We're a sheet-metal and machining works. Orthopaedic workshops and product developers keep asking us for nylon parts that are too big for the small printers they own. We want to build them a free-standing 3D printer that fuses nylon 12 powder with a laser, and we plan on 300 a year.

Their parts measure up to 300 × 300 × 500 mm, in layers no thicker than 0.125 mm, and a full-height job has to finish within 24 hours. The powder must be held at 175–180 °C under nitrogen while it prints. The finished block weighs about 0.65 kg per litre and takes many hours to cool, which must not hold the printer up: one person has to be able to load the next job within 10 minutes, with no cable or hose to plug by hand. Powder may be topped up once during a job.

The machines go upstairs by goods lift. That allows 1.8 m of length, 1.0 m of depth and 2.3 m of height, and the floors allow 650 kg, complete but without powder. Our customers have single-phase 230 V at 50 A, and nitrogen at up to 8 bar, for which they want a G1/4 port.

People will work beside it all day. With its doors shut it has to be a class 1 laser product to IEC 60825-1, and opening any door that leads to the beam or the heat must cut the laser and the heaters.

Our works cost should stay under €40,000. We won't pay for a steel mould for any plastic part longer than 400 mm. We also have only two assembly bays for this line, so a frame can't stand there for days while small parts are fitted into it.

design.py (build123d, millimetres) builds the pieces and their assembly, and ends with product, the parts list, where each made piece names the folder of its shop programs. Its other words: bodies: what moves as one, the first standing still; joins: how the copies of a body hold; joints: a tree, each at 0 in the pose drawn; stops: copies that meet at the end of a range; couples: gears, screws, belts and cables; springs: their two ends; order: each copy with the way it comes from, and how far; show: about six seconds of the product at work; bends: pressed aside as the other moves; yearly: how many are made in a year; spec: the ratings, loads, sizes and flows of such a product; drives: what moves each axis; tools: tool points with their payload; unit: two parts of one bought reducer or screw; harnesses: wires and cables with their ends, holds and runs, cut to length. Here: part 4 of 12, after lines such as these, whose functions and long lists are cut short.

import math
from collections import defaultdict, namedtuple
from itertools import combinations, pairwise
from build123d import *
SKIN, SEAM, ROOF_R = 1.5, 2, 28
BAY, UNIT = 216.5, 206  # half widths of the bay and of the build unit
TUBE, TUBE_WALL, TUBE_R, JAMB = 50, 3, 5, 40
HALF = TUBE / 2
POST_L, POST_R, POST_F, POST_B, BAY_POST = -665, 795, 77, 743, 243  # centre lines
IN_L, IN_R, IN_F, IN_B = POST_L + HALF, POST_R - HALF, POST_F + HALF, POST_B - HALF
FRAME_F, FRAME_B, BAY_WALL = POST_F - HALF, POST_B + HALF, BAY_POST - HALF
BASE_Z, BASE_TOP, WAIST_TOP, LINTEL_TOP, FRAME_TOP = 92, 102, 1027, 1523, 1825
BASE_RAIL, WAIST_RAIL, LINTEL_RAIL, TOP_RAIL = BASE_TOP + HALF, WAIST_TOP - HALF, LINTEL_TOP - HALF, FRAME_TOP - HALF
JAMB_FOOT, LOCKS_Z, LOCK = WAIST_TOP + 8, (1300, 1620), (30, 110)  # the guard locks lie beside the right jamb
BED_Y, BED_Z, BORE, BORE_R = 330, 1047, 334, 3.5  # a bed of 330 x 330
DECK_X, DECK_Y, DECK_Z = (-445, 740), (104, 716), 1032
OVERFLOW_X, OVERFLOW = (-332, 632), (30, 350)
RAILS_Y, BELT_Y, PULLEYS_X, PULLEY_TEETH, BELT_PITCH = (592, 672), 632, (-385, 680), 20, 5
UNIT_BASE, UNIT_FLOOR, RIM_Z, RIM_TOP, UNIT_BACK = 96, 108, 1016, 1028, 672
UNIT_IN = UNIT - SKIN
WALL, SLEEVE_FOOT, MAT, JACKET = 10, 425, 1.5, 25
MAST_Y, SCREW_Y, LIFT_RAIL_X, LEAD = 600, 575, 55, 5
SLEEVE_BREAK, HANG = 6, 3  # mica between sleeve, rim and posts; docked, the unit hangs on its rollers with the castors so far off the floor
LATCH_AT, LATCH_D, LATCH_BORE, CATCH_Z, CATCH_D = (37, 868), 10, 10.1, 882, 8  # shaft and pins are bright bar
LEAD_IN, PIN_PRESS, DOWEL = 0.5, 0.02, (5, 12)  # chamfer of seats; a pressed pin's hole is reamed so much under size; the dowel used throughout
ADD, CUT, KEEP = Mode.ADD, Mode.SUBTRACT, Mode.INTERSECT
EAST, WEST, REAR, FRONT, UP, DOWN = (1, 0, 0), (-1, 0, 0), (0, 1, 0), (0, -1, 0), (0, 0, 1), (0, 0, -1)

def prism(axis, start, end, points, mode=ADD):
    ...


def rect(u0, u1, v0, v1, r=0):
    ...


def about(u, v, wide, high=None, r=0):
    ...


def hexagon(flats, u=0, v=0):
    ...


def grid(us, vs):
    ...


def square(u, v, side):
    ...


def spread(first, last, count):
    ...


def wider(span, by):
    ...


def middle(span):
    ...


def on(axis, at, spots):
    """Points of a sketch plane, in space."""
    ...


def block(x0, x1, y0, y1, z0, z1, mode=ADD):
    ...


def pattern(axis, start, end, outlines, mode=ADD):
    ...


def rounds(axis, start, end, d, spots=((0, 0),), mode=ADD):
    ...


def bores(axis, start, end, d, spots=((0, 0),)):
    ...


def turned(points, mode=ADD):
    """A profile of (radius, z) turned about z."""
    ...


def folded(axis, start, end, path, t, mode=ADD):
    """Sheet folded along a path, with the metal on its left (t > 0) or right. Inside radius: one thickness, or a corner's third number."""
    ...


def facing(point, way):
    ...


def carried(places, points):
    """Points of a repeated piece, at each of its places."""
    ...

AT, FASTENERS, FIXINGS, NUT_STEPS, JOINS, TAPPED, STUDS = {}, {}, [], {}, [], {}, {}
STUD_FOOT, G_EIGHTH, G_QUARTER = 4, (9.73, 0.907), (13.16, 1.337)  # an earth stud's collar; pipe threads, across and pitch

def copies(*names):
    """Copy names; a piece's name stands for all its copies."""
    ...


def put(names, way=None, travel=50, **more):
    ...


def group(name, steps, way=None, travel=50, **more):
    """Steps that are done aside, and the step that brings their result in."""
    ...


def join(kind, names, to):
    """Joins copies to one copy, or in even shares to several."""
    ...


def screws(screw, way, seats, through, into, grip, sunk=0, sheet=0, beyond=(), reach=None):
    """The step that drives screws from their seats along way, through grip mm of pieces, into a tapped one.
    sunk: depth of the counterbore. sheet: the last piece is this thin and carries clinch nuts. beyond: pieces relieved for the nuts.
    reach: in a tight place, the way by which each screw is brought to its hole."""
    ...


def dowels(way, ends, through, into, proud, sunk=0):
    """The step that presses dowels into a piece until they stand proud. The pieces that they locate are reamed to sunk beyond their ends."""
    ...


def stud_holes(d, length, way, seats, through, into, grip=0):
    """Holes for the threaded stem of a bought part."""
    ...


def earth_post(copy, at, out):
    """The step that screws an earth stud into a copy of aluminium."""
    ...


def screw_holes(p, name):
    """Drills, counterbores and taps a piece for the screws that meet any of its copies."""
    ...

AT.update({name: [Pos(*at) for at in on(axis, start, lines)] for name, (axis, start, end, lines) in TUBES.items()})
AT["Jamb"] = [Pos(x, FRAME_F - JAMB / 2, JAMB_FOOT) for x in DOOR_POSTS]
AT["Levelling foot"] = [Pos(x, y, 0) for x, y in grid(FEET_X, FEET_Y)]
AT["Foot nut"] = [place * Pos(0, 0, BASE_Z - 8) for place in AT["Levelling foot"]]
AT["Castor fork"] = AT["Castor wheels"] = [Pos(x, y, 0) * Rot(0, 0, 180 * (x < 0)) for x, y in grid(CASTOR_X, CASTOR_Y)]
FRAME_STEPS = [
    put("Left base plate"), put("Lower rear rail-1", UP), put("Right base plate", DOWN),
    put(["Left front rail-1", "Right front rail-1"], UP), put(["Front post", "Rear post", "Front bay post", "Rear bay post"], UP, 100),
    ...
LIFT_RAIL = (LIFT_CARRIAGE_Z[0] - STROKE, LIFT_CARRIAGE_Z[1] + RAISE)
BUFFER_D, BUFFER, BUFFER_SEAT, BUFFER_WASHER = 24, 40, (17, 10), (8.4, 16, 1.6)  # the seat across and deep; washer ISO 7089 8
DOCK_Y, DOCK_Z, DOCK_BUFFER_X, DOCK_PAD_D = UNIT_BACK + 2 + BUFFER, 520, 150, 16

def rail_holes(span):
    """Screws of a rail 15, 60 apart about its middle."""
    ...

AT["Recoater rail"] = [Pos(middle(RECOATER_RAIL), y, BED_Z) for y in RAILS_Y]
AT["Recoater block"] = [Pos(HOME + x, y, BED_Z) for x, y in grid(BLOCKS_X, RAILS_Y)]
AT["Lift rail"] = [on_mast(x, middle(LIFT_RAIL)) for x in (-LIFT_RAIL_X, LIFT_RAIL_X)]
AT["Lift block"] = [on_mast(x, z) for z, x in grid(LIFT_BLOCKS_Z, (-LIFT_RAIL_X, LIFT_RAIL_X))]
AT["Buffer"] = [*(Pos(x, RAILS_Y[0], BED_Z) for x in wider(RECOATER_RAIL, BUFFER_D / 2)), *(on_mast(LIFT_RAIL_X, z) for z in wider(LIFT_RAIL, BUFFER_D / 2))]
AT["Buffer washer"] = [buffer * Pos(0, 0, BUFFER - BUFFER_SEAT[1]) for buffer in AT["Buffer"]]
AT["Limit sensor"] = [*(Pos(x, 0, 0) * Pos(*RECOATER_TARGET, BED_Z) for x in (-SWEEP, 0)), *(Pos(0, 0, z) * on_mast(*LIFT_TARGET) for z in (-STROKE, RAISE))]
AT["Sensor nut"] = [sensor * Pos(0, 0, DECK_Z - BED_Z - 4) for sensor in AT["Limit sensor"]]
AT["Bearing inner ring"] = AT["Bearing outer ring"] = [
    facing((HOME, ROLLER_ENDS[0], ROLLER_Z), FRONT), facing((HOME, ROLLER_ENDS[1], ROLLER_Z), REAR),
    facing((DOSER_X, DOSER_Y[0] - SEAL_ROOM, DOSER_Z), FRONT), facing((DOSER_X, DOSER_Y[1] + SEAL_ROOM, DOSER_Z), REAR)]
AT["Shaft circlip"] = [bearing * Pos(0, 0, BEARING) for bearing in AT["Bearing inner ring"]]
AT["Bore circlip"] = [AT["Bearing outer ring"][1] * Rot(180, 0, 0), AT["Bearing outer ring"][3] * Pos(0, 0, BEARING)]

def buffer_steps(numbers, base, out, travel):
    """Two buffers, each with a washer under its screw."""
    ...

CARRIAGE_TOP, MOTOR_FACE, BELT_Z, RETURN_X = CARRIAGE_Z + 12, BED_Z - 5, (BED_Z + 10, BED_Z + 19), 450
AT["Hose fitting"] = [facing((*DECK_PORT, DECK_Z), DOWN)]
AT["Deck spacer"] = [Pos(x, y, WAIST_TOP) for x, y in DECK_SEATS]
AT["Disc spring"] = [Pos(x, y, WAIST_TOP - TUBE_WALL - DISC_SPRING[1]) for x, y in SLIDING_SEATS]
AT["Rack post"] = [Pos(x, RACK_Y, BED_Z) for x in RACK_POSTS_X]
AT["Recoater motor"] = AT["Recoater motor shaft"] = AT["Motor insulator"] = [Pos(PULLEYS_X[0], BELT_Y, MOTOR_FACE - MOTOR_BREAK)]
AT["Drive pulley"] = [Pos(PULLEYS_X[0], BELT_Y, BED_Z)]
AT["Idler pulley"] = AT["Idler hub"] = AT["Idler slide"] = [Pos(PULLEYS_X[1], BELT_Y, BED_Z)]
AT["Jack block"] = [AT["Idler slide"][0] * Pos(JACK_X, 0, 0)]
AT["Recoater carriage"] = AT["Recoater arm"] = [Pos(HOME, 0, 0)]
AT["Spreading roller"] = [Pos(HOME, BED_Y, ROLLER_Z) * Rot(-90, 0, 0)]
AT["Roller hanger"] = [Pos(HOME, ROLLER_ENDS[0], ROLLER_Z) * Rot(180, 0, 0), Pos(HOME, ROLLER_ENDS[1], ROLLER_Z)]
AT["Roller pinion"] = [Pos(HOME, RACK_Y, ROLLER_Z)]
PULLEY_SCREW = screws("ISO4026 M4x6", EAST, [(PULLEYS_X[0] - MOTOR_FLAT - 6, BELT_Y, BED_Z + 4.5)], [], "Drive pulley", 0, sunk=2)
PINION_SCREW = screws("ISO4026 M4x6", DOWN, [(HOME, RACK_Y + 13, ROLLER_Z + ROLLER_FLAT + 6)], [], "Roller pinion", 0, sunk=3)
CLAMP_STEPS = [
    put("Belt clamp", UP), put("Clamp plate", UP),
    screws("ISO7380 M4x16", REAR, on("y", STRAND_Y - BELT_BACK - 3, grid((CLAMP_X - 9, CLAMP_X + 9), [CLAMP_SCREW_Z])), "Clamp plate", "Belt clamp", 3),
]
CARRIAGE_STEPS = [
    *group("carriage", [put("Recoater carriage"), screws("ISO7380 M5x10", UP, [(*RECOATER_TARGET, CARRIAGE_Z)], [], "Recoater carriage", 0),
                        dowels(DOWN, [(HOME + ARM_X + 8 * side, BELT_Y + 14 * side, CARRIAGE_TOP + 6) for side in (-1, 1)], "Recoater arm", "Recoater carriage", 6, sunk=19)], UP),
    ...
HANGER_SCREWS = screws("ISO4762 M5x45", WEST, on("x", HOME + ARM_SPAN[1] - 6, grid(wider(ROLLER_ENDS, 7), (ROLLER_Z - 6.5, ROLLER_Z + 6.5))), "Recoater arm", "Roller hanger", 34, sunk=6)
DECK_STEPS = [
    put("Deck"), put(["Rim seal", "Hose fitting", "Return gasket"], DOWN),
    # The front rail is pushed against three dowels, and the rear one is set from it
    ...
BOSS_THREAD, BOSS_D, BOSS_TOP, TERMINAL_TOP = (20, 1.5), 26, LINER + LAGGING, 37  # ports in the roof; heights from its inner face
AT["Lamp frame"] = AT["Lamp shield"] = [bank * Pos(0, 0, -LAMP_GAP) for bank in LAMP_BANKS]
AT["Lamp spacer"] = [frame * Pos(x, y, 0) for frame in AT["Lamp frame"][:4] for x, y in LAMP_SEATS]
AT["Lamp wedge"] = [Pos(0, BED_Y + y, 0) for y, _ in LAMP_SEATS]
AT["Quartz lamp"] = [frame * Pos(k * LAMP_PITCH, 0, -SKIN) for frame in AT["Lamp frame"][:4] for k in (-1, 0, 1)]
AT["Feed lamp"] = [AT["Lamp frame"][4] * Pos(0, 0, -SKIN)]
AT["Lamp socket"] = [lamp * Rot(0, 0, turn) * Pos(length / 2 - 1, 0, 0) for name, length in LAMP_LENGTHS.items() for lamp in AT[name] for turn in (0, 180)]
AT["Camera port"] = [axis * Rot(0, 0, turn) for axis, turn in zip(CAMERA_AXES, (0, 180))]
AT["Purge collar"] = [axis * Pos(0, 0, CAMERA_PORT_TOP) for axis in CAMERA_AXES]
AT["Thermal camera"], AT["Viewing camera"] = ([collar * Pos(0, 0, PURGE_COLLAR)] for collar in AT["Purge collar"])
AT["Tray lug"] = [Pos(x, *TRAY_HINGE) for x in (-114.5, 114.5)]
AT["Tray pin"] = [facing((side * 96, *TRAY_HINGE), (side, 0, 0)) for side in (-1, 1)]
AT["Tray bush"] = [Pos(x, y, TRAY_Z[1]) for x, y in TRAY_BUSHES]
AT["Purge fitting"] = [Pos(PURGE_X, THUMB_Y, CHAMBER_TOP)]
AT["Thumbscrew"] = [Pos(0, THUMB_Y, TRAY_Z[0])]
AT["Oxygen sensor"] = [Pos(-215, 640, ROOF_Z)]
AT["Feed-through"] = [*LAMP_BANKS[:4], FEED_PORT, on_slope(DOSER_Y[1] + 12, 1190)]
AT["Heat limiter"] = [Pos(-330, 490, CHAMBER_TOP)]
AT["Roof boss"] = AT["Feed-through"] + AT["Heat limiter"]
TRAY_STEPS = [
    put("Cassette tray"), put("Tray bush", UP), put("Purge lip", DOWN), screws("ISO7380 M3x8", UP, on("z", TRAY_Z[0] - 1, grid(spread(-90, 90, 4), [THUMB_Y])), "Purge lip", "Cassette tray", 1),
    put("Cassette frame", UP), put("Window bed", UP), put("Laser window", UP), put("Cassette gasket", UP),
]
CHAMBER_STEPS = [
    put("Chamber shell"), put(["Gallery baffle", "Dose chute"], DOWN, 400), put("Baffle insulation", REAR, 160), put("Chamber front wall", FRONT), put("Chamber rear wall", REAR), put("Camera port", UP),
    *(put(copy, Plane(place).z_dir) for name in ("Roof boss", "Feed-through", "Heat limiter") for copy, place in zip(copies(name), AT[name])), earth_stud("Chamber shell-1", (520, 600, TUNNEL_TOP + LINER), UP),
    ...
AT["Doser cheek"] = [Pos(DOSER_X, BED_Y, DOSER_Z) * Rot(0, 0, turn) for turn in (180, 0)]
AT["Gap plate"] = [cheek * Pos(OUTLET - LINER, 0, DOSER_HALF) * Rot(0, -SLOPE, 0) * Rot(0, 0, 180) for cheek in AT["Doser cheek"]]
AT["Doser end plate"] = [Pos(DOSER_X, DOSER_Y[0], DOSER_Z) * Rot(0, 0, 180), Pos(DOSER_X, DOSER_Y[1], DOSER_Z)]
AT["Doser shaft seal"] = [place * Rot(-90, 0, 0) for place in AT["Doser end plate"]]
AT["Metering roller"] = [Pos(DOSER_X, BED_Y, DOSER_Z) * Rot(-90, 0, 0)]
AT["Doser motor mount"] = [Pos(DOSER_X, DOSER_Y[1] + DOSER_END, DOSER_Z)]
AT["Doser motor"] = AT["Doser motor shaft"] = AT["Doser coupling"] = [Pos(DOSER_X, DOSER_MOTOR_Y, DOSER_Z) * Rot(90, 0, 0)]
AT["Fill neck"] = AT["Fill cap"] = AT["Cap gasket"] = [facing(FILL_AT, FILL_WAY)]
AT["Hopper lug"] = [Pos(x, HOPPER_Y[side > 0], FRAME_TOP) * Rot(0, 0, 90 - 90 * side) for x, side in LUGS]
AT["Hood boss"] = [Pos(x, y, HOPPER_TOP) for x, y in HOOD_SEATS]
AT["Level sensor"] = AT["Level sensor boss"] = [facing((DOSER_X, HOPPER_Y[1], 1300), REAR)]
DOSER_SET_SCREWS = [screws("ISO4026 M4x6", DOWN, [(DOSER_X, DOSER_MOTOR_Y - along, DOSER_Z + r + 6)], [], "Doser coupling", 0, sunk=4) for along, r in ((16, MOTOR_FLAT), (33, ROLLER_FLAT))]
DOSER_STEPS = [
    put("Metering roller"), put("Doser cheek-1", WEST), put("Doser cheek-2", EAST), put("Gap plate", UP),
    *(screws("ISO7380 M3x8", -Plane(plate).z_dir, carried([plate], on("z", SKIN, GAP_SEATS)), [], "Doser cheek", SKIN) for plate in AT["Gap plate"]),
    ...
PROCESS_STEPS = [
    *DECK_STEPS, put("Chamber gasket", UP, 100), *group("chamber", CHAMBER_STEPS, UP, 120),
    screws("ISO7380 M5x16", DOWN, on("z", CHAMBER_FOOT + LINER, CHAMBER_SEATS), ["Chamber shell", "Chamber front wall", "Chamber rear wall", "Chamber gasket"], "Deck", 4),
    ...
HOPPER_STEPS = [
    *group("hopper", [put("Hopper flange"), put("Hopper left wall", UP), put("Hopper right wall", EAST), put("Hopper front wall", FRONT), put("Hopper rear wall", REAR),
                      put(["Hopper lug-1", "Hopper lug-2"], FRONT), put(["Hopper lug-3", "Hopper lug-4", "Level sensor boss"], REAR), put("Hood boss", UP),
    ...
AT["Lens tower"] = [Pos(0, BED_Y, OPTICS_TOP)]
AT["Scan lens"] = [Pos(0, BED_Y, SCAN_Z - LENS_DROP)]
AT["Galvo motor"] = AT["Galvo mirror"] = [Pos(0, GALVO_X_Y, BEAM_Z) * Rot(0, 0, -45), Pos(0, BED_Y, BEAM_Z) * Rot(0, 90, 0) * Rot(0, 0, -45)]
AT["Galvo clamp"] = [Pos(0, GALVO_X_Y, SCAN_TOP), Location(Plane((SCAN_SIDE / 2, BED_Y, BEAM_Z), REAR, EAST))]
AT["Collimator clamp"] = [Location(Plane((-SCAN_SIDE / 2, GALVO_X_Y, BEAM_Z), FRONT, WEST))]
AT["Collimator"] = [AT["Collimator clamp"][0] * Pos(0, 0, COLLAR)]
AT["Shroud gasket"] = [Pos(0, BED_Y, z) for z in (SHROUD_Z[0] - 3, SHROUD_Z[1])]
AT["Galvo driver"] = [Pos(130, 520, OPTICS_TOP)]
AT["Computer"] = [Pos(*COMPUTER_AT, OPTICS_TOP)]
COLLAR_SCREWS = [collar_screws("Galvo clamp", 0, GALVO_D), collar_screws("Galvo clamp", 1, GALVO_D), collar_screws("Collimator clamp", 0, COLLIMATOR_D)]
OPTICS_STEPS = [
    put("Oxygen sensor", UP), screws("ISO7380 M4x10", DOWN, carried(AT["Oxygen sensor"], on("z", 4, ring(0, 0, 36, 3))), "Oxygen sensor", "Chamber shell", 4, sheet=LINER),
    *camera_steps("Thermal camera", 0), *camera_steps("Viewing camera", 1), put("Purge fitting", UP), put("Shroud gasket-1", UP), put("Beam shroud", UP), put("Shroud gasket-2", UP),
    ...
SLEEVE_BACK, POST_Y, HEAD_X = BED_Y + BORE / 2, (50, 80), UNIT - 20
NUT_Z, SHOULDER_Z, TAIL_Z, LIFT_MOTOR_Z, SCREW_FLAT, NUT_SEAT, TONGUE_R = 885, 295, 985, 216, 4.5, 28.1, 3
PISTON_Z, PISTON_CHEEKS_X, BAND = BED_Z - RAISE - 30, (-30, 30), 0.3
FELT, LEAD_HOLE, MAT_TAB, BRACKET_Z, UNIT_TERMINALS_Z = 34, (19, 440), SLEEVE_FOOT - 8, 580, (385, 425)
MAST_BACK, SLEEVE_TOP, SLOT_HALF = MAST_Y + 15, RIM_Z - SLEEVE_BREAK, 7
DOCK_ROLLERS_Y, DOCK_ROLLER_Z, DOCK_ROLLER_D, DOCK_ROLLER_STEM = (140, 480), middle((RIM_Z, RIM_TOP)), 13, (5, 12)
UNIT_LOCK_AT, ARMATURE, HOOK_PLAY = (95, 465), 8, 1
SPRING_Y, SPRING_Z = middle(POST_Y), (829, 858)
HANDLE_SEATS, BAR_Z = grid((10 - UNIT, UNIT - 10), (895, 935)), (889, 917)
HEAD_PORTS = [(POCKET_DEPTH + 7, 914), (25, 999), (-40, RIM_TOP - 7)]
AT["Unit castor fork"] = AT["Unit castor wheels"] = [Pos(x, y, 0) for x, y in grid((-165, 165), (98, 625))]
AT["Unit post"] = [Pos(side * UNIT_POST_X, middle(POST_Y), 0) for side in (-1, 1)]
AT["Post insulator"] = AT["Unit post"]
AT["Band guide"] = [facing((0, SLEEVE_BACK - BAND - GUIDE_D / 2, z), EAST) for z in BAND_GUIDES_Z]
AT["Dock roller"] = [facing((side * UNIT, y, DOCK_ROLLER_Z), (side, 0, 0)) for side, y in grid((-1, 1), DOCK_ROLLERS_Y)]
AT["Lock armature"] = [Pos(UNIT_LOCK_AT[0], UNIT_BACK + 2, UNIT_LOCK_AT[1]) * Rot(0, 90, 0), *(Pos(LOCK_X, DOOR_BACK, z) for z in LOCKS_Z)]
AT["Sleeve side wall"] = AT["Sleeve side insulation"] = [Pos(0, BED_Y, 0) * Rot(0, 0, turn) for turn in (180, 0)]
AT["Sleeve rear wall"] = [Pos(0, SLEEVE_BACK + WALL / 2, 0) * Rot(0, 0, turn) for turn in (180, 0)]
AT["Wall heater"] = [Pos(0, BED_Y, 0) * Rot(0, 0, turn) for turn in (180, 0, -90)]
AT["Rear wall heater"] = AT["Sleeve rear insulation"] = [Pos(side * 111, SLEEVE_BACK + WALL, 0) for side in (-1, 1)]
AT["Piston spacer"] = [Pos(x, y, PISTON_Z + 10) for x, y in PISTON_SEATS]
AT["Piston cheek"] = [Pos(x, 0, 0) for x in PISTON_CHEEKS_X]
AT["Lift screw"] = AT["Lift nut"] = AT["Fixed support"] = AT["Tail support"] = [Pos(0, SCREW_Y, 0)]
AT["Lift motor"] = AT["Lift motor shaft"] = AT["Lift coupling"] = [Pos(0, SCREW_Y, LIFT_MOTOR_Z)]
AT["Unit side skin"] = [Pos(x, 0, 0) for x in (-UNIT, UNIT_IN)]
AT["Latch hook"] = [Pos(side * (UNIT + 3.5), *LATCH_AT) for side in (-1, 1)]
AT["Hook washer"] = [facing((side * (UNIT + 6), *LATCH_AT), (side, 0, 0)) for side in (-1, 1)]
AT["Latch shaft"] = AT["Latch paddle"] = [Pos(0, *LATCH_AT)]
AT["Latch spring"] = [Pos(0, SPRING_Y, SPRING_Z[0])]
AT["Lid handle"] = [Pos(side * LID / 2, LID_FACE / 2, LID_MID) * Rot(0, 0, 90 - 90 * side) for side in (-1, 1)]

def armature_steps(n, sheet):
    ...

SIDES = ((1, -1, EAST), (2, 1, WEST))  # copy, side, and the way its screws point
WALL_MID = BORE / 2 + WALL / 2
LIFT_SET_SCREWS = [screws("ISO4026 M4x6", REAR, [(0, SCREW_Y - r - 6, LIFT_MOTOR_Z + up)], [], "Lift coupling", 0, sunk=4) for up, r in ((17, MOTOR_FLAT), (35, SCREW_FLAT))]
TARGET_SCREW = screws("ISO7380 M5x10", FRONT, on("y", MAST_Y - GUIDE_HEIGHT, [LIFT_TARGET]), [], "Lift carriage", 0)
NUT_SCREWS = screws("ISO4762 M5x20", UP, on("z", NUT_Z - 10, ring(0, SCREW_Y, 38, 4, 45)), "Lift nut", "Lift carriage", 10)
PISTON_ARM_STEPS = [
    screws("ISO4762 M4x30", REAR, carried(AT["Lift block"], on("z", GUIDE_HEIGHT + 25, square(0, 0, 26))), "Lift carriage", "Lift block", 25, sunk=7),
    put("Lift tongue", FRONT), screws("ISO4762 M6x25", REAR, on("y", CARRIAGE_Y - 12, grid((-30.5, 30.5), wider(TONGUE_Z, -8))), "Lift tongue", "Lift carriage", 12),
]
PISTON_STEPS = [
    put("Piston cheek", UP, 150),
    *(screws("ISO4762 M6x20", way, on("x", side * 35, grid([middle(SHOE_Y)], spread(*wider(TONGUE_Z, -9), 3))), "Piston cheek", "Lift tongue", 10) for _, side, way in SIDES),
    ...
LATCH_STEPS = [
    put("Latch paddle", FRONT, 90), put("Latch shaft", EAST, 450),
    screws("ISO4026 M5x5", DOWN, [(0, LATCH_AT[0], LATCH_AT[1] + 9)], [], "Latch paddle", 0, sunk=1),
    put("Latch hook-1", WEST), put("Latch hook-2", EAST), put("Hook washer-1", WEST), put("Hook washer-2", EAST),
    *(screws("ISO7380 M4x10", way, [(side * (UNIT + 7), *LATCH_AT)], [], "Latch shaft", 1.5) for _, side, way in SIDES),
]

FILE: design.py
UNIT_STEPS = [
    put("Lift mast"), dowels(REAR, carried(AT["Lift rail"][1:], on("z", 3.5, grid((-300, 0, 300), [-10]))), [], "Lift mast", 3.5), put("Lift rail", FRONT),
    screws("ISO4762 M4x20", REAR, carried(AT["Lift rail"], on("z", 9.7, rail_holes(LIFT_RAIL))), "Lift rail", "Lift mast", 9.7, sunk=5.3), put("Lift block", UP, 170),
    *group("lift screw", [put("Lift carriage"), TARGET_SCREW, put(["Lift screw", "Lift nut"], DOWN, 150), NUT_SCREWS, put("Fixed support", DOWN, 60), put("Tail support", UP), put("Lift coupling", DOWN), LIFT_SET_SCREWS[1]], FRONT),
    screws("ISO4762 M5x45", REAR, on("y", SCREW_Y - 8, grid((-23, 23), (SHOULDER_Z - 19, SHOULDER_Z - 6))), "Fixed support", "Lift mast", 33),
    screws("ISO4762 M5x45", REAR, on("y", SCREW_Y - 8, grid((-23, 23), [TAIL_Z + 10])), "Tail support", "Lift mast", 33),
    *PISTON_ARM_STEPS, put("Lift motor bracket", DOWN, 130),
    screws("ISO4762 M5x30", FRONT, on("y", MAST_BACK, grid((-44, 44), [LIFT_MOTOR_Z + 6])), "Lift mast", "Lift motor bracket", 15),
    put(["Lift motor", "Lift motor shaft"], DOWN, 150), screws("ISO4762 M4x16", UP, on("z", LIFT_MOTOR_Z - 5, square(0, SCREW_Y, 47.14)), "Lift motor", "Lift motor bracket", 5), LIFT_SET_SCREWS[0],
    *buffer_steps((3, 4), "Lift mast", FRONT, 70),
    put(["Limit sensor-3", "Limit sensor-4"], REAR), put(["Sensor nut-3", "Sensor nut-4"], REAR), put("Unit base", DOWN), put("Unit post", UP),
    screws("ISO4762 M6x20", UP, on("z", UNIT_BASE + 6.5, grid((-105, -55, 55, 105), [MAST_Y + 7.5])), "Unit base", "Lift mast", 5.5, sunk=6.5),
    screws("ISO4762 M6x20", UP, carried(AT["Unit post"], [(0, -6, UNIT_BASE + 6.5)]), "Unit base", "Unit post", 5.5, sunk=6.5),
    put(["Unit castor fork", "Unit castor wheels"], DOWN),
    *(screws("ISO7380 M6x12", UP, carried(AT["Unit castor fork"], on("z", UNIT_BASE - 3, grid((-27, 27), [end * 27]))), "Unit castor fork", "Unit base", 3, reach=(0, end * 50, 0)) for end in (-1, 1)),
    put("Spring bar", FRONT), *(screws("ISO4762 M5x35", way, [(side * (UNIT_IN - 6), SPRING_Y, SPRING_Z[0] - 2)], "Unit post", "Spring bar", 24, sunk=6) for _, side, way in SIDES),
    put("Sealing band", FRONT), screws("ISO7380 M4x8", DOWN, [(0, SLEEVE_BACK + 16, UNIT_FLOOR + BAND)], "Sealing band", "Unit base", BAND), *PISTON_STEPS,
    put(["Left head cheek", "Right head cheek"], FRONT),
    *(screws("ISO4762 M6x45", FRONT, [(side * (UNIT - 10), POST_Y[1], 980)], "Unit post", cheek, 30) for side, cheek in ((-1, "Left head cheek"), (1, "Right head cheek"))),
    *group("unit front", [put("Unit front panel"), put("Lid shelf", FRONT)], FRONT, 100),
    *(screws("ISO7380 M4x10", way, on("x", side * UNIT, grid([middle(POST_Y)], spread(180, 780, 3))), "Unit front panel", "Unit post", SKIN) for _, side, way in SIDES),
    put("Latch spring", UP, 20), *LATCH_STEPS, put("Unit head", FRONT, 130),
    *(screws("ISO4762 M4x25", way, on("x", side * (UNIT - 5), HEAD_PORTS), cheek, "Unit head", 15, sunk=5) for (_, side, way), cheek in zip(SIDES, ("Left head cheek", "Right head cheek"))),
    put("Unit handle", FRONT), put("Unit grip", FRONT),
    screws("ISO4762 M6x90", FRONT, on("y", POST_Y[1], HANDLE_SEATS), ["Unit post", "Left head cheek", "Right head cheek"], "Unit handle", POST_Y[1]),
    put("Post insulator", UP), *group("sleeve", [
        put("Sleeve rim"), put("Sleeve insulator", DOWN), put("Sleeve side wall", DOWN), put("Sleeve front wall", FRONT), put("Sleeve rear wall", REAR),
        *(screws("ISO4762 M4x16", way, on("x", side * (BORE / 2 + WALL - 4.5), grid([BED_Y + end * WALL_MID], spread(SLEEVE_FOOT + 25, RIM_Z - 26, 4))), "Sleeve side wall", wall, WALL - 4.5, sunk=4.5)
          for _, side, way in SIDES for end, wall in ((-1, "Sleeve front wall"), (1, "Sleeve rear wall"))),
        *(screws("ISO4762 M4x25", DOWN, on("z", RIM_Z + 7, seats), ["Sleeve rim", "Sleeve insulator"], wall, 7 + SLEEVE_BREAK, sunk=5) for wall, seats in (
            ("Sleeve side wall", grid((-WALL_MID, WALL_MID), (BED_Y - 100, BED_Y + 100))), ("Sleeve front wall", grid((-100, 100), [BED_Y - WALL_MID])), ("Sleeve rear wall", grid((-30, 30), [BED_Y + WALL_MID])))),
        put("Wall heater-1", WEST), put("Wall heater-2", EAST), put("Wall heater-3", FRONT), put("Rear wall heater", REAR),
        put("Sleeve front insulation", FRONT), put("Sleeve rear insulation", REAR), put("Sleeve side insulation-1", WEST), put("Sleeve side insulation-2", EAST)], UP, 650),
    screws("ISO4762 M6x20", DOWN, on("z", RIM_Z + 5.5, grid((-100, 100), [MAST_Y + 7.5])), "Sleeve rim", "Lift mast", 5.5, sunk=6.5),
    screws("ISO4762 M6x25", DOWN, carried(AT["Unit post"], [(0, 0, RIM_Z + 5.5)]), ["Sleeve rim", "Post insulator"], "Unit post", 5.5 + SLEEVE_BREAK, sunk=6.5),
    earth_post("Lift mast-1", (-24, MAST_BACK, 320), REAR), earth_post("Sleeve side wall-2", (WALL_MID, BED_Y + 130, SLEEVE_FOOT), DOWN),
    screws("ISO7380 M4x8", UP, [(0, SLEEVE_BACK + 16, RIM_Z - BAND)], "Sealing band", "Sleeve rim", BAND, reach=(0, 30, 0)),
    put(["Unit terminals", "Lead bracket"], REAR),
    screws("ISO7380 M4x12", FRONT, on("y", MAST_BACK + 4, grid((-38, 38), [middle(UNIT_TERMINALS_Z)])), "Unit terminals", "Lift mast", 4),
    screws("ISO7380 M4x12", FRONT, on("y", MAST_BACK + 3, grid((82, 108), [BRACKET_Z])), "Lead bracket", "Lift mast", 3),
]
LID_STEPS = [put("Lid cover"), put("Lid handle-1", WEST), put("Lid handle-2", EAST), put("Lid lagging", REAR), put("Lid lining", REAR)]
UNIT_SKIN_STEPS = [
    put("Unit side skin", REAR, 620),
    *(screws("ISO7380 M4x10", way, on("x", side * UNIT, grid(spread(170, 570, 3), (UNIT_BASE + 6, RIM_Z + 6))[k::2]), "Unit side skin", into, SKIN) for _, side, way in SIDES for k, into in enumerate(("Unit base", "Sleeve rim"))),
    put(copies("Dock roller")[:2], WEST, 20), put(copies("Dock roller")[2:], EAST, 20), put("Unit rear skin", REAR),
    *(screws("ISO7380 M4x10", FRONT, on("y", UNIT_BACK + 2, grid(spread(-160, 160, 3), [z])), "Unit rear skin", into, 2) for z, into in ((UNIT_BASE + 6, "Unit base"), (RIM_Z + 6, "Sleeve rim"))),
    put("Dock plug", REAR), screws("ISO7380 M4x10", FRONT, on("y", UNIT_BACK + 6, grid((-67, 67), [DOCK_Z])), "Dock plug", "Unit rear skin", 4, sheet=2),
    *armature_steps(1, "Unit rear skin"),
]

# ======================================================================== Bay, overflows and gas circuit
BIN_Z, BIN_Y, BIN_WIDTH, BIN_MOUTH = (195, 515), 185, 160, (36, 352)
# Each overflow is shut to the room: a gasket under the deck, a welded chute, an inflatable seal on the bin's welded top
BIN_TOP, BIN_SEAL, CHUTE_FLANGE = BIN_Z[1] + 2, (8, 4), 3
SEAL_TOP, BIN_STEM_Y, BIN_STEM = BIN_TOP + BIN_SEAL[1], 183, 24
CHUTE_Z, COLLAR_SIZE = (SEAL_TOP + CHUTE_FLANGE, DECK_Z - 2 - CHUTE_FLANGE), (74, 384)
DOCK_RAIL_X, DOCK_RAIL_LENGTH, DOCK_RAMP, TRACK_Z = UNIT + 2, 500, (65, 6), DOCK_ROLLER_Z - DOCK_ROLLER_D / 2
GUIDE_Y, GUIDE_Z, DOCK_PLATE_Z = (14, 630), (114, 150), (DOCK_Z - 96, DOCK_Z + 96)
FILTER_X, FILTER_Y, FILTER_Z, FILTER_LIP, SHELVES = (480, 760), (537, 675), (BASE_TOP + 2, 560), 18, (270, 400)
CARTRIDGES, CARTRIDGE_GASKET = (80, 110), (6, 4)  # heights; the foam under each, free and squeezed
BLOWER_AT, BLOWER_TOP, DUCT_D, SUCTION_Z = (587, 190), 290, 32, 760
SUCTION_AT, SUCTION_FOOT, SUCTION_D, SUCTION_R = (OVERFLOW_X[1], middle(FILTER_Y)), FILTER_Z[1] - 6, 25, 50
SUCTION_START = (SUCTION_AT[0], BED_Y + OVERFLOW[1] / 2 + SKIN, SUCTION_Z)
INLET_Z, MANIFOLD_X, MANIFOLD = (720, 900), (310, 460), 50
INLET_MID = middle(INLET_Z)
MANIFOLD_Y, MANIFOLD_TOP, REGULATOR_X, VALVES_X = IN_B - 2 - MANIFOLD / 2, 810, 432, spread(330, 394, 3)
GALLERY_Z, GAS_INLET_Z, VALVE_TOP, RELIEF_AT = MANIFOLD_TOP - 19, MANIFOLD_TOP - 36, 70, (640, 190)
GAS_PORTS, VALVES = grid((REGULATOR_X, *VALVES_X), [MANIFOLD_Y]), ("Seal valve-1", "Gas valve-1", "Gas valve-2")
AT["Catch pin"] = AT["Catch flag"] = [Location(Plane((side * (BAY_POST + HALF), POST_F, CATCH_Z), UP, way)) for _, side, way in SIDES]
AT["Bay guide"] = [Pos(-BAY, 0, middle(GUIDE_Z)), Pos(BAY, 0, middle(GUIDE_Z)) * Rot(0, 180, 0)]
AT["Overflow chute half"] = [Pos(x, BED_Y, 0) * Rot(0, 0, turn) for x, turn in ((OVERFLOW_X[0], 0), (OVERFLOW_X[0], 180), (OVERFLOW_X[1], 180))]
AT["Suction chute half"] = [Pos(OVERFLOW_X[1], BED_Y, 0)]
AT["Bin stand"] = AT["Bin body"] = AT["Bin top"] = AT["Bin seal"] = AT["Chute foot"] = AT["Chute collar"] = AT["Chute gasket"] = [Pos(x, BED_Y, 0) for x in OVERFLOW_X]
AT["Bin end"] = [place * Pos(x, 0, 0) for place in AT["Bin body"] for x in (-BIN_WIDTH / 2 - 1, BIN_WIDTH / 2)]
AT["Bin handle"] = [place * Rot(0, 0, turn) * Pos(BIN_WIDTH / 2 + 1, 0, BIN_Z[1] - 60) for place in AT["Bin body"] for turn in (180, 0)]
AT["Cartridge gasket"] = [Pos(0, 0, z) for z in SHELVES]
AT["Filter shelf"] = AT["Cartridge gasket"] + [Pos(0, 0, z + CARTRIDGE_GASKET[1] + height + 2) for z, height in zip(SHELVES, CARTRIDGES)]  # the last two hold the cartridges down
AT["Dock rail"] = [Pos(0, middle(DOCK_ROLLERS_Y), TRACK_Z) * Rot(0, 0, turn) for turn in (180, 0)]
AT["Dock stop"] = [facing((x, DOCK_Y, DOCK_Z), FRONT) for x in (-DOCK_BUFFER_X, DOCK_BUFFER_X)]
AT["Gas regulator"], AT["Seal valve"], AT["Gas valve"] = ([Pos(*port, MANIFOLD_TOP) for port in ports] for ports in (GAS_PORTS[:1], GAS_PORTS[1:2], GAS_PORTS[2:]))
AT["Gallery plug"] = [facing((MANIFOLD_X[0], MANIFOLD_Y, GALLERY_Z), WEST)]
AT["Relief valve"] = AT["Relief nut"] = [facing((RELIEF_AT[0], FILTER_Y[1], RELIEF_AT[1]), REAR)]
AT["Pipe clip"] = [Pos(RETURN_X, BELT_Y, BLOWER_TOP - 12)]


def bay_liner(side):
    prism("x", side * BAY, side * BAY_WALL, rect(FRAME_F, FRAME_B, BASE_Z, WAIST_TOP - TUBE - 1, 2))
    prism("x", side * BAY, side * BAY_WALL, rect(DOCK_Y - 30, FRAME_B + 10, *wider(DOCK_PLATE_Z, 3), 6), CUT)
    prism("x", side * BAY, side * BAY_WALL, rect(IN_B - 1, FRAME_B, BASE_Z, BASE_TOP + TUBE + 1), CUT)
    bores("x", side * BAY, side * BAY_WALL, 10, [(POST_F, CATCH_Z)])


def chute_half():
    x, y = OVERFLOW[0] / 2, OVERFLOW[1] / 2
    folded("z", *CHUTE_Z, [(x, -y), (x, y), (-x, y)], -SKIN)


def chute_frame(low, high):
    prism("z", low, high, about(0, 0, *COLLAR_SIZE, 6))
    prism("z", low, high, about(0, 0, *OVERFLOW, SKIN), CUT)


def filter_cartridge(shelf, height, pitch):
    """A frame round a pleated pack."""
    shelf += CARTRIDGE_GASKET[1]
    block(FILTER_X[0] + 3, FILTER_X[1] - 1, *wider(FILTER_Y, -2.5), shelf, shelf + height)
    folds = range(FILTER_X[0] + 20, FILTER_X[1] - 20 - pitch, pitch)
    for mouth, tip, shift in ((shelf + height, shelf + 4, 0), (shelf, shelf + height - 4, pitch / 2)):
        pattern("y", *wider(FILTER_Y, -20), [[(x + shift + pitch / 4, mouth), (x + shift + 0.75 * pitch, mouth), (x + shift + pitch / 2, tip)] for x in folds], CUT)


def make_left_bay_liner():
    with BuildPart() as p:
        bay_liner(-1)
        prism("x", -BAY_WALL, -BAY, rect(BED_Y - BIN_Y - 8, BED_Y + BIN_Y + 8, *wider(BIN_Z, 6), 5), CUT)
        screw_holes(p, "Left bay liner")
    return p.part


def make_right_bay_liner():
    with BuildPart() as p:
        bay_liner(1)
        screw_holes(p, "Right bay liner")
    return p.part


def make_bay_guide():
    with BuildPart() as p:
        half = (GUIDE_Z[1] - GUIDE_Z[0]) / 2
        prism("z", -half, half, [(0, GUIDE_Y[0]), (2, GUIDE_Y[0]), (BAY - UNIT - 0.5, GUIDE_Y[0] + 50), (BAY - UNIT - 0.5, GUIDE_Y[1]), (0, GUIDE_Y[1])])
        screw_holes(p, "Bay guide")
    return p.part


def make_dock_rail():
    """The unit's rollers climb its ramp, so that the rim lies 4 under the deck and in line with it, whatever the floor."""
    with BuildPart() as p:
        half, (ramp, rise) = DOCK_RAIL_LENGTH / 2, DOCK_RAMP
        prism("x", DOCK_RAIL_X, BAY_WALL, [(-half, -30), (half, -30), (half, -rise), (half - ramp, 0), (ramp - half, 0), (-half, -rise)])
        screw_holes(p, "Dock rail")
    return p.part


def make_dock_stop():
    """Screwed in or out until the sleeve stands under the deck's opening, and locked."""
    with BuildPart() as p:
        turned([(0, -12), (4, -12), (4, BUFFER - 10), (DOCK_PAD_D / 2, BUFFER - 10), (DOCK_PAD_D / 2, BUFFER), (0, BUFFER)])
        prism("z", 0, 5, hexagon(13))
    return p.part


def make_unit_lock():
    """Holds the unit on its stops until the piston has sunk clear of the deck and the seals are vented."""
    with BuildPart() as p:
        prism("y", UNIT_BACK + 2 + ARMATURE, DOCK_Y, about(*UNIT_LOCK_AT, *LOCK[::-1], 3))
        screw_holes(p, "Unit lock")
        sockets("Unit lock")
    return p.part


def make_catch_pin():
    """Lies in both walls of the bay post; the latch hooks behind its tip."""
    with BuildPart() as p:
        r = CATCH_D / 2
        turned([(0, -6), (r - LEAD_IN, -6), (r, LEAD_IN - 6), (r, TUBE + 9.5), (r - 1, TUBE + 10.5), (0, TUBE + 10.5)])
    return p.part


def make_catch_flag():
    with BuildPart() as p:
        prism("z", -4, 0, about(0, 0, 44, 20, 6))
        bores("z", -4, 0, CATCH_D + 0.1)
        screw_holes(p, "Catch flag")
    return p.part


def make_dock_plate():
    with BuildPart() as p:
        prism("y", DOCK_Y, IN_B, rect(-BAY_POST - 20, BAY_POST + 20, *DOCK_PLATE_Z, 4))
        screw_holes(p, "Dock plate")
    return p.part


def make_dock_socket():
    with BuildPart() as p:
        face = middle((UNIT_BACK + 2, DOCK_Y))
        prism("y", DOCK_Y - 4, DOCK_Y, about(0, DOCK_Z, 150, 44, 4))
        prism("y", face, DOCK_Y - 4, about(0, DOCK_Z, 116, 40, 4))
        prism("y", face, face + 11, about(0, DOCK_Z, 76.6, 26.6, 3), CUT)
        bores("y", face, face + 15, 8.3, grid((-48, 48), [DOCK_Z]))
        screw_holes(p, "Dock socket")
        sockets("Dock socket")
    return p.part


def make_overflow_chute_half():
    with BuildPart() as p:
        chute_half()
    return p.part


def make_suction_chute_half():
    with BuildPart() as p:
        chute_half()
        bores("y", OVERFLOW[1] / 2, OVERFLOW[1] / 2 + SKIN, 22, [(0, SUCTION_Z)])
    return p.part


def make_chute_collar():
    with BuildPart() as p:
        chute_frame(CHUTE_Z[1], CHUTE_Z[1] + CHUTE_FLANGE)
        screw_holes(p, "Chute collar")
    return p.part


def make_chute_gasket():
    with BuildPart() as p:
        chute_frame(CHUTE_Z[1] + CHUTE_FLANGE, DECK_Z)
        screw_holes(p, "Chute gasket")
    return p.part


def make_chute_foot():
    """Carries the bin's seal; the bin is pushed home against its lip."""
    with BuildPart() as p:
        lip = -BIN_WIDTH / 2 - 1
        folded("y", -BIN_Y - 11, BIN_Y + 11, [(lip, SEAL_TOP - 22), (lip, SEAL_TOP), (40, SEAL_TOP)], CHUTE_FLANGE)
        prism("z", SEAL_TOP, CHUTE_Z[0], about(0, 0, *OVERFLOW, SKIN), CUT)
        bores("z", SEAL_TOP, CHUTE_Z[0], 7, [(0, BIN_STEM_Y)])
    return p.part


def make_bin_seal():
    """It swells and is vented with the rim seal."""
    with BuildPart() as p:
        wide, long = 48, 2 * (BIN_STEM_Y - 5)
        prism("z", BIN_TOP, SEAL_TOP, about(0, 0, wide + 2 * BIN_SEAL[0], long + 2 * BIN_SEAL[0], 10))
        prism("z", BIN_TOP, SEAL_TOP, about(0, 0, wide, long, 2), CUT)
        rounds("z", SEAL_TOP, SEAL_TOP + BIN_STEM, 6, [(0, BIN_STEM_Y)])
        bores("z", SEAL_TOP - 2, SEAL_TOP + BIN_STEM, 3, [(0, BIN_STEM_Y)])
    return p.part


def make_suction_pipe():
    with BuildPart() as p:
        with BuildLine():
            FilletPolyline(SUCTION_START, (*SUCTION_AT, SUCTION_Z), (*SUCTION_AT, SUCTION_FOOT), radius=SUCTION_R)
        with BuildSketch(Plane(origin=SUCTION_START, z_dir=REAR)):
            Circle(SUCTION_D / 2)
            Circle(SUCTION_D / 2 - SKIN, mode=CUT)
        sweep()
    return p.part


def make_suction_gasket():
    """It grips the pipe, which may stand higher or lower in it."""
    with BuildPart() as p:
        rounds("z", FILTER_Z[1] + 2, FILTER_Z[1] + 8, 44, [SUCTION_AT])
        bores("z", FILTER_Z[1] + 2, FILTER_Z[1] + 8, SUCTION_D - 4, [SUCTION_AT])
    return p.part


def make_return_gasket():
    with BuildPart() as p:
        rounds("z", DECK_Z - 6, DECK_Z, 52, [(RETURN_X, BELT_Y)])
        bores("z", DECK_Z - 6, DECK_Z, DUCT_D - 4, [(RETURN_X, BELT_Y)])
    return p.part


def make_return_pipe():
    with BuildPart() as p:
        rounds("z", BLOWER_TOP - 20, DECK_Z + 8, DUCT_D, [(RETURN_X, BELT_Y)])
        bores("z", BLOWER_TOP - 20, DECK_Z + 8, DUCT_D - 3, [(RETURN_X, BELT_Y)])
    return p.part


def make_pipe_clip():
    with BuildPart() as p:
        turned(rect(20, 20.7, 0, 9))
        block(-11, 11, 20.2, 29, 0, 9)
    return p.part


def make_bin_stand():
    with BuildPart() as p:
        x, top = BIN_WIDTH / 2 + 8, BIN_Z[0] - SKIN
        folded("y", 5 - BIN_Y, BIN_Y - 5, [(-x - 22, BASE_TOP), (-x, BASE_TOP), (-x, top), (x, top), (x, BASE_TOP), (x + 22, BASE_TOP)], SKIN)
        folded("x", 6 - x, x - 6, [(-BIN_Y - 2, BIN_Z[0] + 20), (-BIN_Y - 2, top), (BIN_Y + 2, top), (BIN_Y + 2, BIN_Z[0] + 20)], SKIN)
        screw_holes(p, "Bin stand")
    return p.part


def make_bin_body():
    with BuildPart() as p:
        folded("x", -BIN_WIDTH / 2, BIN_WIDTH / 2, [(-BIN_Y, BIN_Z[1]), (-BIN_Y, BIN_Z[0], 3), (BIN_Y, BIN_Z[0], 3), (BIN_Y, BIN_Z[1])], 1)
    return p.part


def make_bin_end():
    with BuildPart() as p:
        prism("x", 0, 1, [(-BIN_Y, BIN_Z[0], 4), (BIN_Y, BIN_Z[0], 4), (BIN_Y, BIN_Z[1]), (-BIN_Y, BIN_Z[1])])
    return p.part


def make_bin_top():
    with BuildPart() as p:
        prism("z", BIN_Z[1], BIN_TOP, about(0, 0, BIN_WIDTH + 2, 2 * BIN_Y + 6, 2))
        prism("z", BIN_Z[1], BIN_TOP, about(0, 0, *BIN_MOUTH, 4), CUT)
    return p.part


def make_bin_handle():
    with BuildPart() as p:
        folded("z", -10, 10, [(0, -60), (28, -60), (28, 60), (0, 60)], 2)
    return p.part


def make_filter_case():
    with BuildPart() as p:
        (back, front), (near, far) = FILTER_X, FILTER_Y
        folded("z", *FILTER_Z, [(front, near - FILTER_LIP), (front, near + 2), (back + 2, near + 2), (back + 2, far - 2)], 2)
        bores("x", back, back + 2, 50, [BLOWER_AT])
        screw_holes(p, "Filter case")
    return p.part


def make_filter_case_side():
    with BuildPart() as p:
        (back, front), far = FILTER_X, FILTER_Y[1]
        folded("z", *FILTER_Z, [(back, far - 2), (front, far - 2), (front, far + FILTER_LIP)], 2)
        bores("y", far - 2, far, BOSS_THREAD[0] + 0.5, [RELIEF_AT])
        screw_holes(p, "Filter case side")
    return p.part


def make_filter_case_floor():
    with BuildPart() as p:
        prism("z", BASE_TOP, FILTER_Z[0], rect(*FILTER_X, *wider(FILTER_Y, FILTER_LIP), 2))
        screw_holes(p, "Filter case floor")
    return p.part


def make_filter_case_roof():
    with BuildPart() as p:
        prism("z", FILTER_Z[1], FILTER_Z[1] + 2, rect(*FILTER_X, *FILTER_Y, 2))
        bores("z", FILTER_Z[1], FILTER_Z[1] + 2, SUCTION_D + 4, [SUCTION_AT])
    return p.part


def make_filter_shelf():
    with BuildPart() as p:
        prism("z", -2, 0, rect(FILTER_X[0] + 2, FILTER_X[1], *wider(FILTER_Y, -2), 2.5))
        prism("z", -2, 0, rect(*wider(FILTER_X, -20), *wider(FILTER_Y, -20), 5), CUT)
    return p.part


def make_cartridge_gasket():
    with BuildPart() as p:
        prism("z", 0, CARTRIDGE_GASKET[0], rect(FILTER_X[0] + 5, FILTER_X[1] - 3, *wider(FILTER_Y, -5), 3))
        prism("z", 0, CARTRIDGE_GASKET[0], rect(*wider(FILTER_X, -17), *wider(FILTER_Y, -17), 3), CUT)
    return p.part


def make_carbon_filter():
    with BuildPart() as p:
        filter_cartridge(SHELVES[0], CARTRIDGES[0], 32)
    return p.part


def make_hepa_filter():
    with BuildPart() as p:
        filter_cartridge(SHELVES[1], CARTRIDGES[1], 12)
    return p.part


def make_filter_gasket():
    with BuildPart() as p:
        prism("x", FILTER_X[1], FILTER_X[1] + 2, rect(*wider(FILTER_Y, FILTER_LIP), FILTER_Z[0] - 1, FILTER_Z[1] + 2, 3))
        rooms = pairwise((FILTER_Z[0], *(z - 1 for z in SHELVES), FILTER_Z[1]))  # a bar shuts each shelf against the cover
        pattern("x", FILTER_X[1], FILTER_X[1] + 2, [rect(*wider(FILTER_Y, -8), *wider(room, -10), 3) for room in rooms], CUT)
        screw_holes(p, "Filter gasket")
    return p.part

def make_filter_cover():
    with BuildPart() as p:
        prism("x", FILTER_X[1] + 2, FILTER_X[1] + 4, rect(*wider(FILTER_Y, FILTER_LIP), FILTER_Z[0] - 1, FILTER_Z[1] + 2, 3))
        screw_holes(p, "Filter cover")
    return p.part


def make_blower():
    with BuildPart() as p:
        rounds("x", FILTER_X[0] - 60, FILTER_X[0], 140, [BLOWER_AT])
        rounds("x", FILTER_X[0] - 95, FILTER_X[0] - 60, 60, [BLOWER_AT])
        rounds("z", BLOWER_AT[1], BLOWER_TOP, 40, [(RETURN_X, BELT_Y)])
        bores("z", BLOWER_TOP - 20, BLOWER_TOP, DUCT_D, [(RETURN_X, BELT_Y)])
        bores("z", BLOWER_AT[1], BLOWER_TOP, 28, [(RETURN_X, BELT_Y)])
        bores("x", FILTER_X[0] - 48, FILTER_X[0] - 14, 124, [BLOWER_AT])
        bores("x", FILTER_X[0] - 14, FILTER_X[0], 50, [BLOWER_AT])
        screw_holes(p, "Blower")
        sockets("Blower")
    return p.part


def inlet_plate(x0, x1):
    """The floor of a niche in the back, between two posts."""
    block(x0 - 20, x1 + 20, IN_B - 2, IN_B, *wider(INLET_Z, -6))
    folded("x", x0 + HALF + 2, x1 - HALF - 2, [(FRAME_B - 1, INLET_Z[1]), (IN_B - 2, INLET_Z[1]), (IN_B - 2, INLET_Z[0]), (FRAME_B - 1, INLET_Z[0])], 2)


def make_gas_inlet_plate():
    with BuildPart() as p:
        inlet_plate(BAY_POST, POST_R)
        bores("y", IN_B - 2, IN_B, 24, [(REGULATOR_X, GAS_INLET_Z)])
        screw_holes(p, "Gas inlet plate")
    return p.part


def make_gas_manifold():
    """Nitrogen comes in under the regulator's nose, and leaves it by a gallery to the valves for rim seal, chamber purge and window purge."""
    with BuildPart() as p:
        back, core = IN_B - 2, 11.8
        block(*MANIFOLD_X, back - MANIFOLD, back, MANIFOLD_TOP - MANIFOLD, MANIFOLD_TOP)
        bores("z", MANIFOLD_TOP - 12.5, MANIFOLD_TOP, G_QUARTER[0], GAS_PORTS)
        bores("z", GALLERY_Z - 6, MANIFOLD_TOP, core, GAS_PORTS)
        bores("z", GAS_INLET_Z - 5, MANIFOLD_TOP, 8, GAS_PORTS[:1])
        bores("y", back - 13, back, G_QUARTER[0], [(REGULATOR_X, GAS_INLET_Z)])  # G1/4 port
        bores("y", back - 16, back, core, [(REGULATOR_X, GAS_INLET_Z)])
        bores("y", MANIFOLD_Y, back, 5, [(REGULATOR_X, GAS_INLET_Z)])
        bores("x", MANIFOLD_X[0], REGULATOR_X, 8.8, [(MANIFOLD_Y, GALLERY_Z)])
        bores("x", MANIFOLD_X[0], MANIFOLD_X[0] + 9, G_EIGHTH[0], [(MANIFOLD_Y, GALLERY_Z)])
        screw_holes(p, "Gas manifold")
    return p.part


def make_gas_regulator():
    with BuildPart() as p:
        r, outlet = G_QUARTER[0] / 2, GALLERY_Z - MANIFOLD_TOP
        turned([(0, -32), (3.97, -32), (3.97, -10), (r, -10), (r, 0), (20, 0), (20, 35), (14, 42), (14, 70, 2), (0, 70)])
        bores("z", -32, outlet + 3, 5)
        bores("x", -4, 4, 4, [(0, outlet)])
    return p.part


def solenoid_valve():
    r = G_QUARTER[0] / 2
    turned([(0, -10), (r, -10), (r, 0), (12, 0), (12, 20), (5.5, 20), (5.5, VALVE_TOP), (0, VALVE_TOP)])
    prism("z", 20, 55, about(0, 0, 22, r=4))
    bores("z", -10, VALVE_TOP, 4)


def make_gas_valve():
    with BuildPart() as p:
        solenoid_valve()
        rounds("y", 4, 18, 8, [(0, 62)])  # the needle that sets the purge
        sockets("Gas valve")
    return p.part


def make_seal_valve():
    """Switched off, it vents the rim seal, so that the build unit can roll out."""
    with BuildPart() as p:
        solenoid_valve()
        rounds("x", -22, -10, 8, [(0, 10)])  # silencer
        sockets("Seal valve")
    return p.part


def make_gallery_plug():
    with BuildPart() as p:
        rounds("z", -6, 0, G_EIGHTH[0])
        rounds("z", 0, 3, 14)
        prism("z", -2, 3, hexagon(5), CUT)
    return p.part


def make_relief_valve():
    """Lets the purge gas out behind both filters."""
    with BuildPart() as p:
        rounds("z", -12, 0, BOSS_THREAD[0])
        prism("z", 0, 6, hexagon(27))
        rounds("z", 6, 30, 26)
        bores("z", -12, 24, 14)
        bores("x", -13, 13, 8, [(0, 18)])
    return p.part


def make_relief_nut():
    with BuildPart() as p:
        prism("z", -7, -2, hexagon(26))
        bores("z", -7, -2, BOSS_THREAD[0])
    return p.part


join("weld", "Overflow chute half-1", "Overflow chute half-2")  # TIG
join("weld", ["Overflow chute half-3", "Suction pipe"], "Suction chute half")
join("weld", "Catch pin", "Catch flag")
stud_holes(8, 12, REAR, carried(AT["Dock stop"], [(0, 0, 0)]), [], "Dock plate")
join("weld", ["Chute collar", "Chute foot"], ["Overflow chute half-1", "Suction chute half"] * 2)
join("weld", ["Chute collar", "Chute foot"], ["Overflow chute half-2", "Overflow chute half-3"] * 2)
join("glue", "Bin seal", "Chute foot")
join("glue", "Chute gasket", "Chute collar")
join("weld", "Bin end", "Bin body")
join("weld", "Bin top", "Bin body")
join("weld", "Bin end", "Bin top")
join("weld", "Bin handle", "Bin end")
join("weld", ["Filter case side", "Filter case floor", "Filter case roof", "Filter shelf"], "Filter case")
join("weld", ["Filter case floor", "Filter case roof"], "Filter case side")
join("glue", "Cartridge gasket", copies("Filter shelf")[:2])
join("rests", ["Carbon filter", "HEPA filter"], "Cartridge gasket")
join("glue", "Suction gasket", "Filter case roof")
join("clamp", ["Return pipe", "Pipe clip"], "Blower")
BASES = ("Left base plate", "Right base plate")
CHUTE_ENDS = [[put(f"Chute collar-{n}", UP), put(f"Chute foot-{n}", DOWN), put(f"Chute gasket-{n}", UP), put(f"Bin seal-{n}", DOWN)] for n in (1, 2)]
FILTER_STEPS = [
    *group("filter box", [
        put("Filter case"), put("Filter shelf", EAST, 300), put("Filter case side", REAR), put("Filter case floor", DOWN), put("Filter case roof", UP), put("Cartridge gasket", EAST, 300), put("Suction gasket", UP), put("Blower", WEST),
        put("Relief valve", REAR), put("Relief nut", FRONT), put("Pipe clip", UP),
        screws("ISO7380 M4x10", WEST, on("x", FILTER_X[0] + 2, square(*BLOWER_AT, 64)), "Filter case", "Blower", 2),
        put(["Carbon filter", "HEPA filter"], EAST, 300), put("Filter gasket", EAST), put("Filter cover", EAST),
        *(screws("ISO7380 M4x10", WEST, on("x", FILTER_X[1] + 4, grid([y], spread(170, 530, 3))), ["Filter cover", "Filter gasket"], wall, 4, sheet=2)
          for y, wall in zip(wider(FILTER_Y, 10), ("Filter case", "Filter case side")))], path=[[0, 0, 40], [500, 0, 0]]),
    screws("ISO7380 M5x12", DOWN, on("z", FILTER_Z[0], grid((590, 730), wider(FILTER_Y, 10))), "Filter case floor", BASES[1], 2, reach=(0, 0, 500)),
    put("Return pipe", UP), put("Bin stand", UP),
    *(screws("ISO7380 M5x10", DOWN, carried([place], on("z", BASE_TOP + SKIN, grid((-101, 101), (-140, 140)))), "Bin stand", base, SKIN, reach=(0, 0, 100)) for place, base in zip(AT["Bin stand"], BASES)),
    *group("right chute", [put("Suction chute half"), put("Overflow chute half-3", WEST), put("Suction pipe", REAR), *CHUTE_ENDS[1]], UP, 550),
]
CHUTE_STEPS = [
    *group("left chute", [put("Overflow chute half-1"), put("Overflow chute half-2", WEST), *CHUTE_ENDS[0]], DOWN, 100),
    screws("ISO7380 M5x12", UP, carried(AT["Chute collar"], on("z", CHUTE_Z[1], grid((-29, 29), spread(-140, 140, 3)))), ["Chute collar", "Chute gasket"], "Deck", DECK_Z - CHUTE_Z[1], reach=(0, 0, -80)),
]
LINERS = ("Left bay liner", "Right bay liner")
CATCH_STEPS = [step for n, side, way in SIDES for step in (
    *group(f"catch {n}", [put(f"Catch flag-{n}"), put(f"Catch pin-{n}", way)], (side, 0, 0), 62),
    screws("ISO7380 M5x10", way, on("x", side * (BAY_POST + HALF + 4), grid([POST_F], (CATCH_Z - 14, CATCH_Z + 14))), "Catch flag", "Front bay post", 4))]
DOCK_STEPS = [
    put("Dock plate", FRONT, 30),
    screws("ISO7380 M6x12", REAR, on("y", DOCK_Y, grid((-BAY_POST, BAY_POST), (DOCK_Z - 40, DOCK_Z + 40))), "Dock plate", "Rear bay post", IN_B - DOCK_Y),
]
BAY_STEPS = [
    *(step for (n, side, way), liner in zip(SIDES, LINERS) for step in (
        put(liner, way), put([f"Bay guide-{n}", f"Dock rail-{n}"], way),
        screws("ISO4762 M5x12", (side, 0, 0), carried(AT["Dock rail"][n - 1:n], on("x", BAY_WALL - 4.5, grid(spread(-180, 180, 3), [-18]))), "Dock rail", "Deck rail", 4.5, sunk=5.5),
        screws("ISO7380 M5x10", (side, 0, 0), on("x", side * BAY, grid([POST_F], (200, 500, 780))), liner, "Front bay post", SKIN),
        screws("ISO7380 M5x10", (side, 0, 0), on("x", side * BAY, grid([POST_B], (200, 640, 940))), liner, "Rear bay post", SKIN),
        screws("ISO7380 M5x10", (side, 0, 0), on("x", side * (BAY - 5), grid(spread(110, 600, 3), [middle(GUIDE_Z)])), "Bay guide", liner, 5, sunk=5, sheet=SKIN))),
    put(["Dock socket", "Dock stop", "Unit lock"], FRONT),
    screws("ISO7380 M4x10", REAR, on("y", DOCK_Y - 4, grid((-67, 67), [DOCK_Z])), "Dock socket", "Dock plate", 4),
    screws("ISO4762 M4x30", REAR, on("y", DOCK_Y - 24, grid(wider((UNIT_LOCK_AT[0],) * 2, 30), UNIT_LOCK_AT[1:])), "Unit lock", "Dock plate", 24, sunk=8),
]
BIN_STEPS = [[put(f"Bin body-{n}"), *(put(f"{name}-{2 * n + k}", way) for name in ("Bin end", "Bin handle") for k, way in ((-1, WEST), (0, EAST))), put(f"Bin top-{n}", UP)] for n in (1, 2)]

# ======================================================================== Electrics
# Four rows between five ducts. The first, second and last duct carry mains, and join the rear riser; the others carry low voltage, and join the front one
PLATE_X, PLATE, PLATE_BACK, PLATE_Z = -500, 3, IN_B - 4, (BASE_TOP + 8, WAIST_TOP - 7)  # it is lowered past the mains inlet plate
PLATE_SEATS = grid([PLATE_X + 20], (BASE_RAIL, WAIST_RAIL))
DIN_Z, DUCTS_Z, MAINS_DUCTS = (897, 705, 480, 240), (995, 800, 610, 350, 130), (0, 1, 4)
DIN_RAILS = (("DIN rail-1", 160), ("DIN rail-2", 160), ("Short DIN rail-1", 374), ("Short DIN rail-2", 374))  # and where they begin
DIN_LENGTHS, END_CLAMP, BUSBAR = {"DIN rail": 500, "Short DIN rail": 275}, 9, 14
DUCT, DUCT_DEPTH, SIGNAL_DEPTH, DUCT_LENGTH, SLOT_PITCH, SLOT = 40, 60, 80, 475, 25, 16
DUCTS = ("Cable duct-1", "Cable duct-2", "Deep cable duct-1", "Deep cable duct-2", "Cable duct-3")
SIGNAL_Y, MAINS_Y, SNAPPED_OUT = 126, 691, (7, 11, 13, 14)
RISER_TOP = DUCTS_Z[0] + DUCT / 2
BOARD_AT, BOARD_SIZE, BOARD_R, BOARD_THICKNESS, STANDOFF = (260, DIN_Z[2]), (220, 120), 3, 1.6, 10
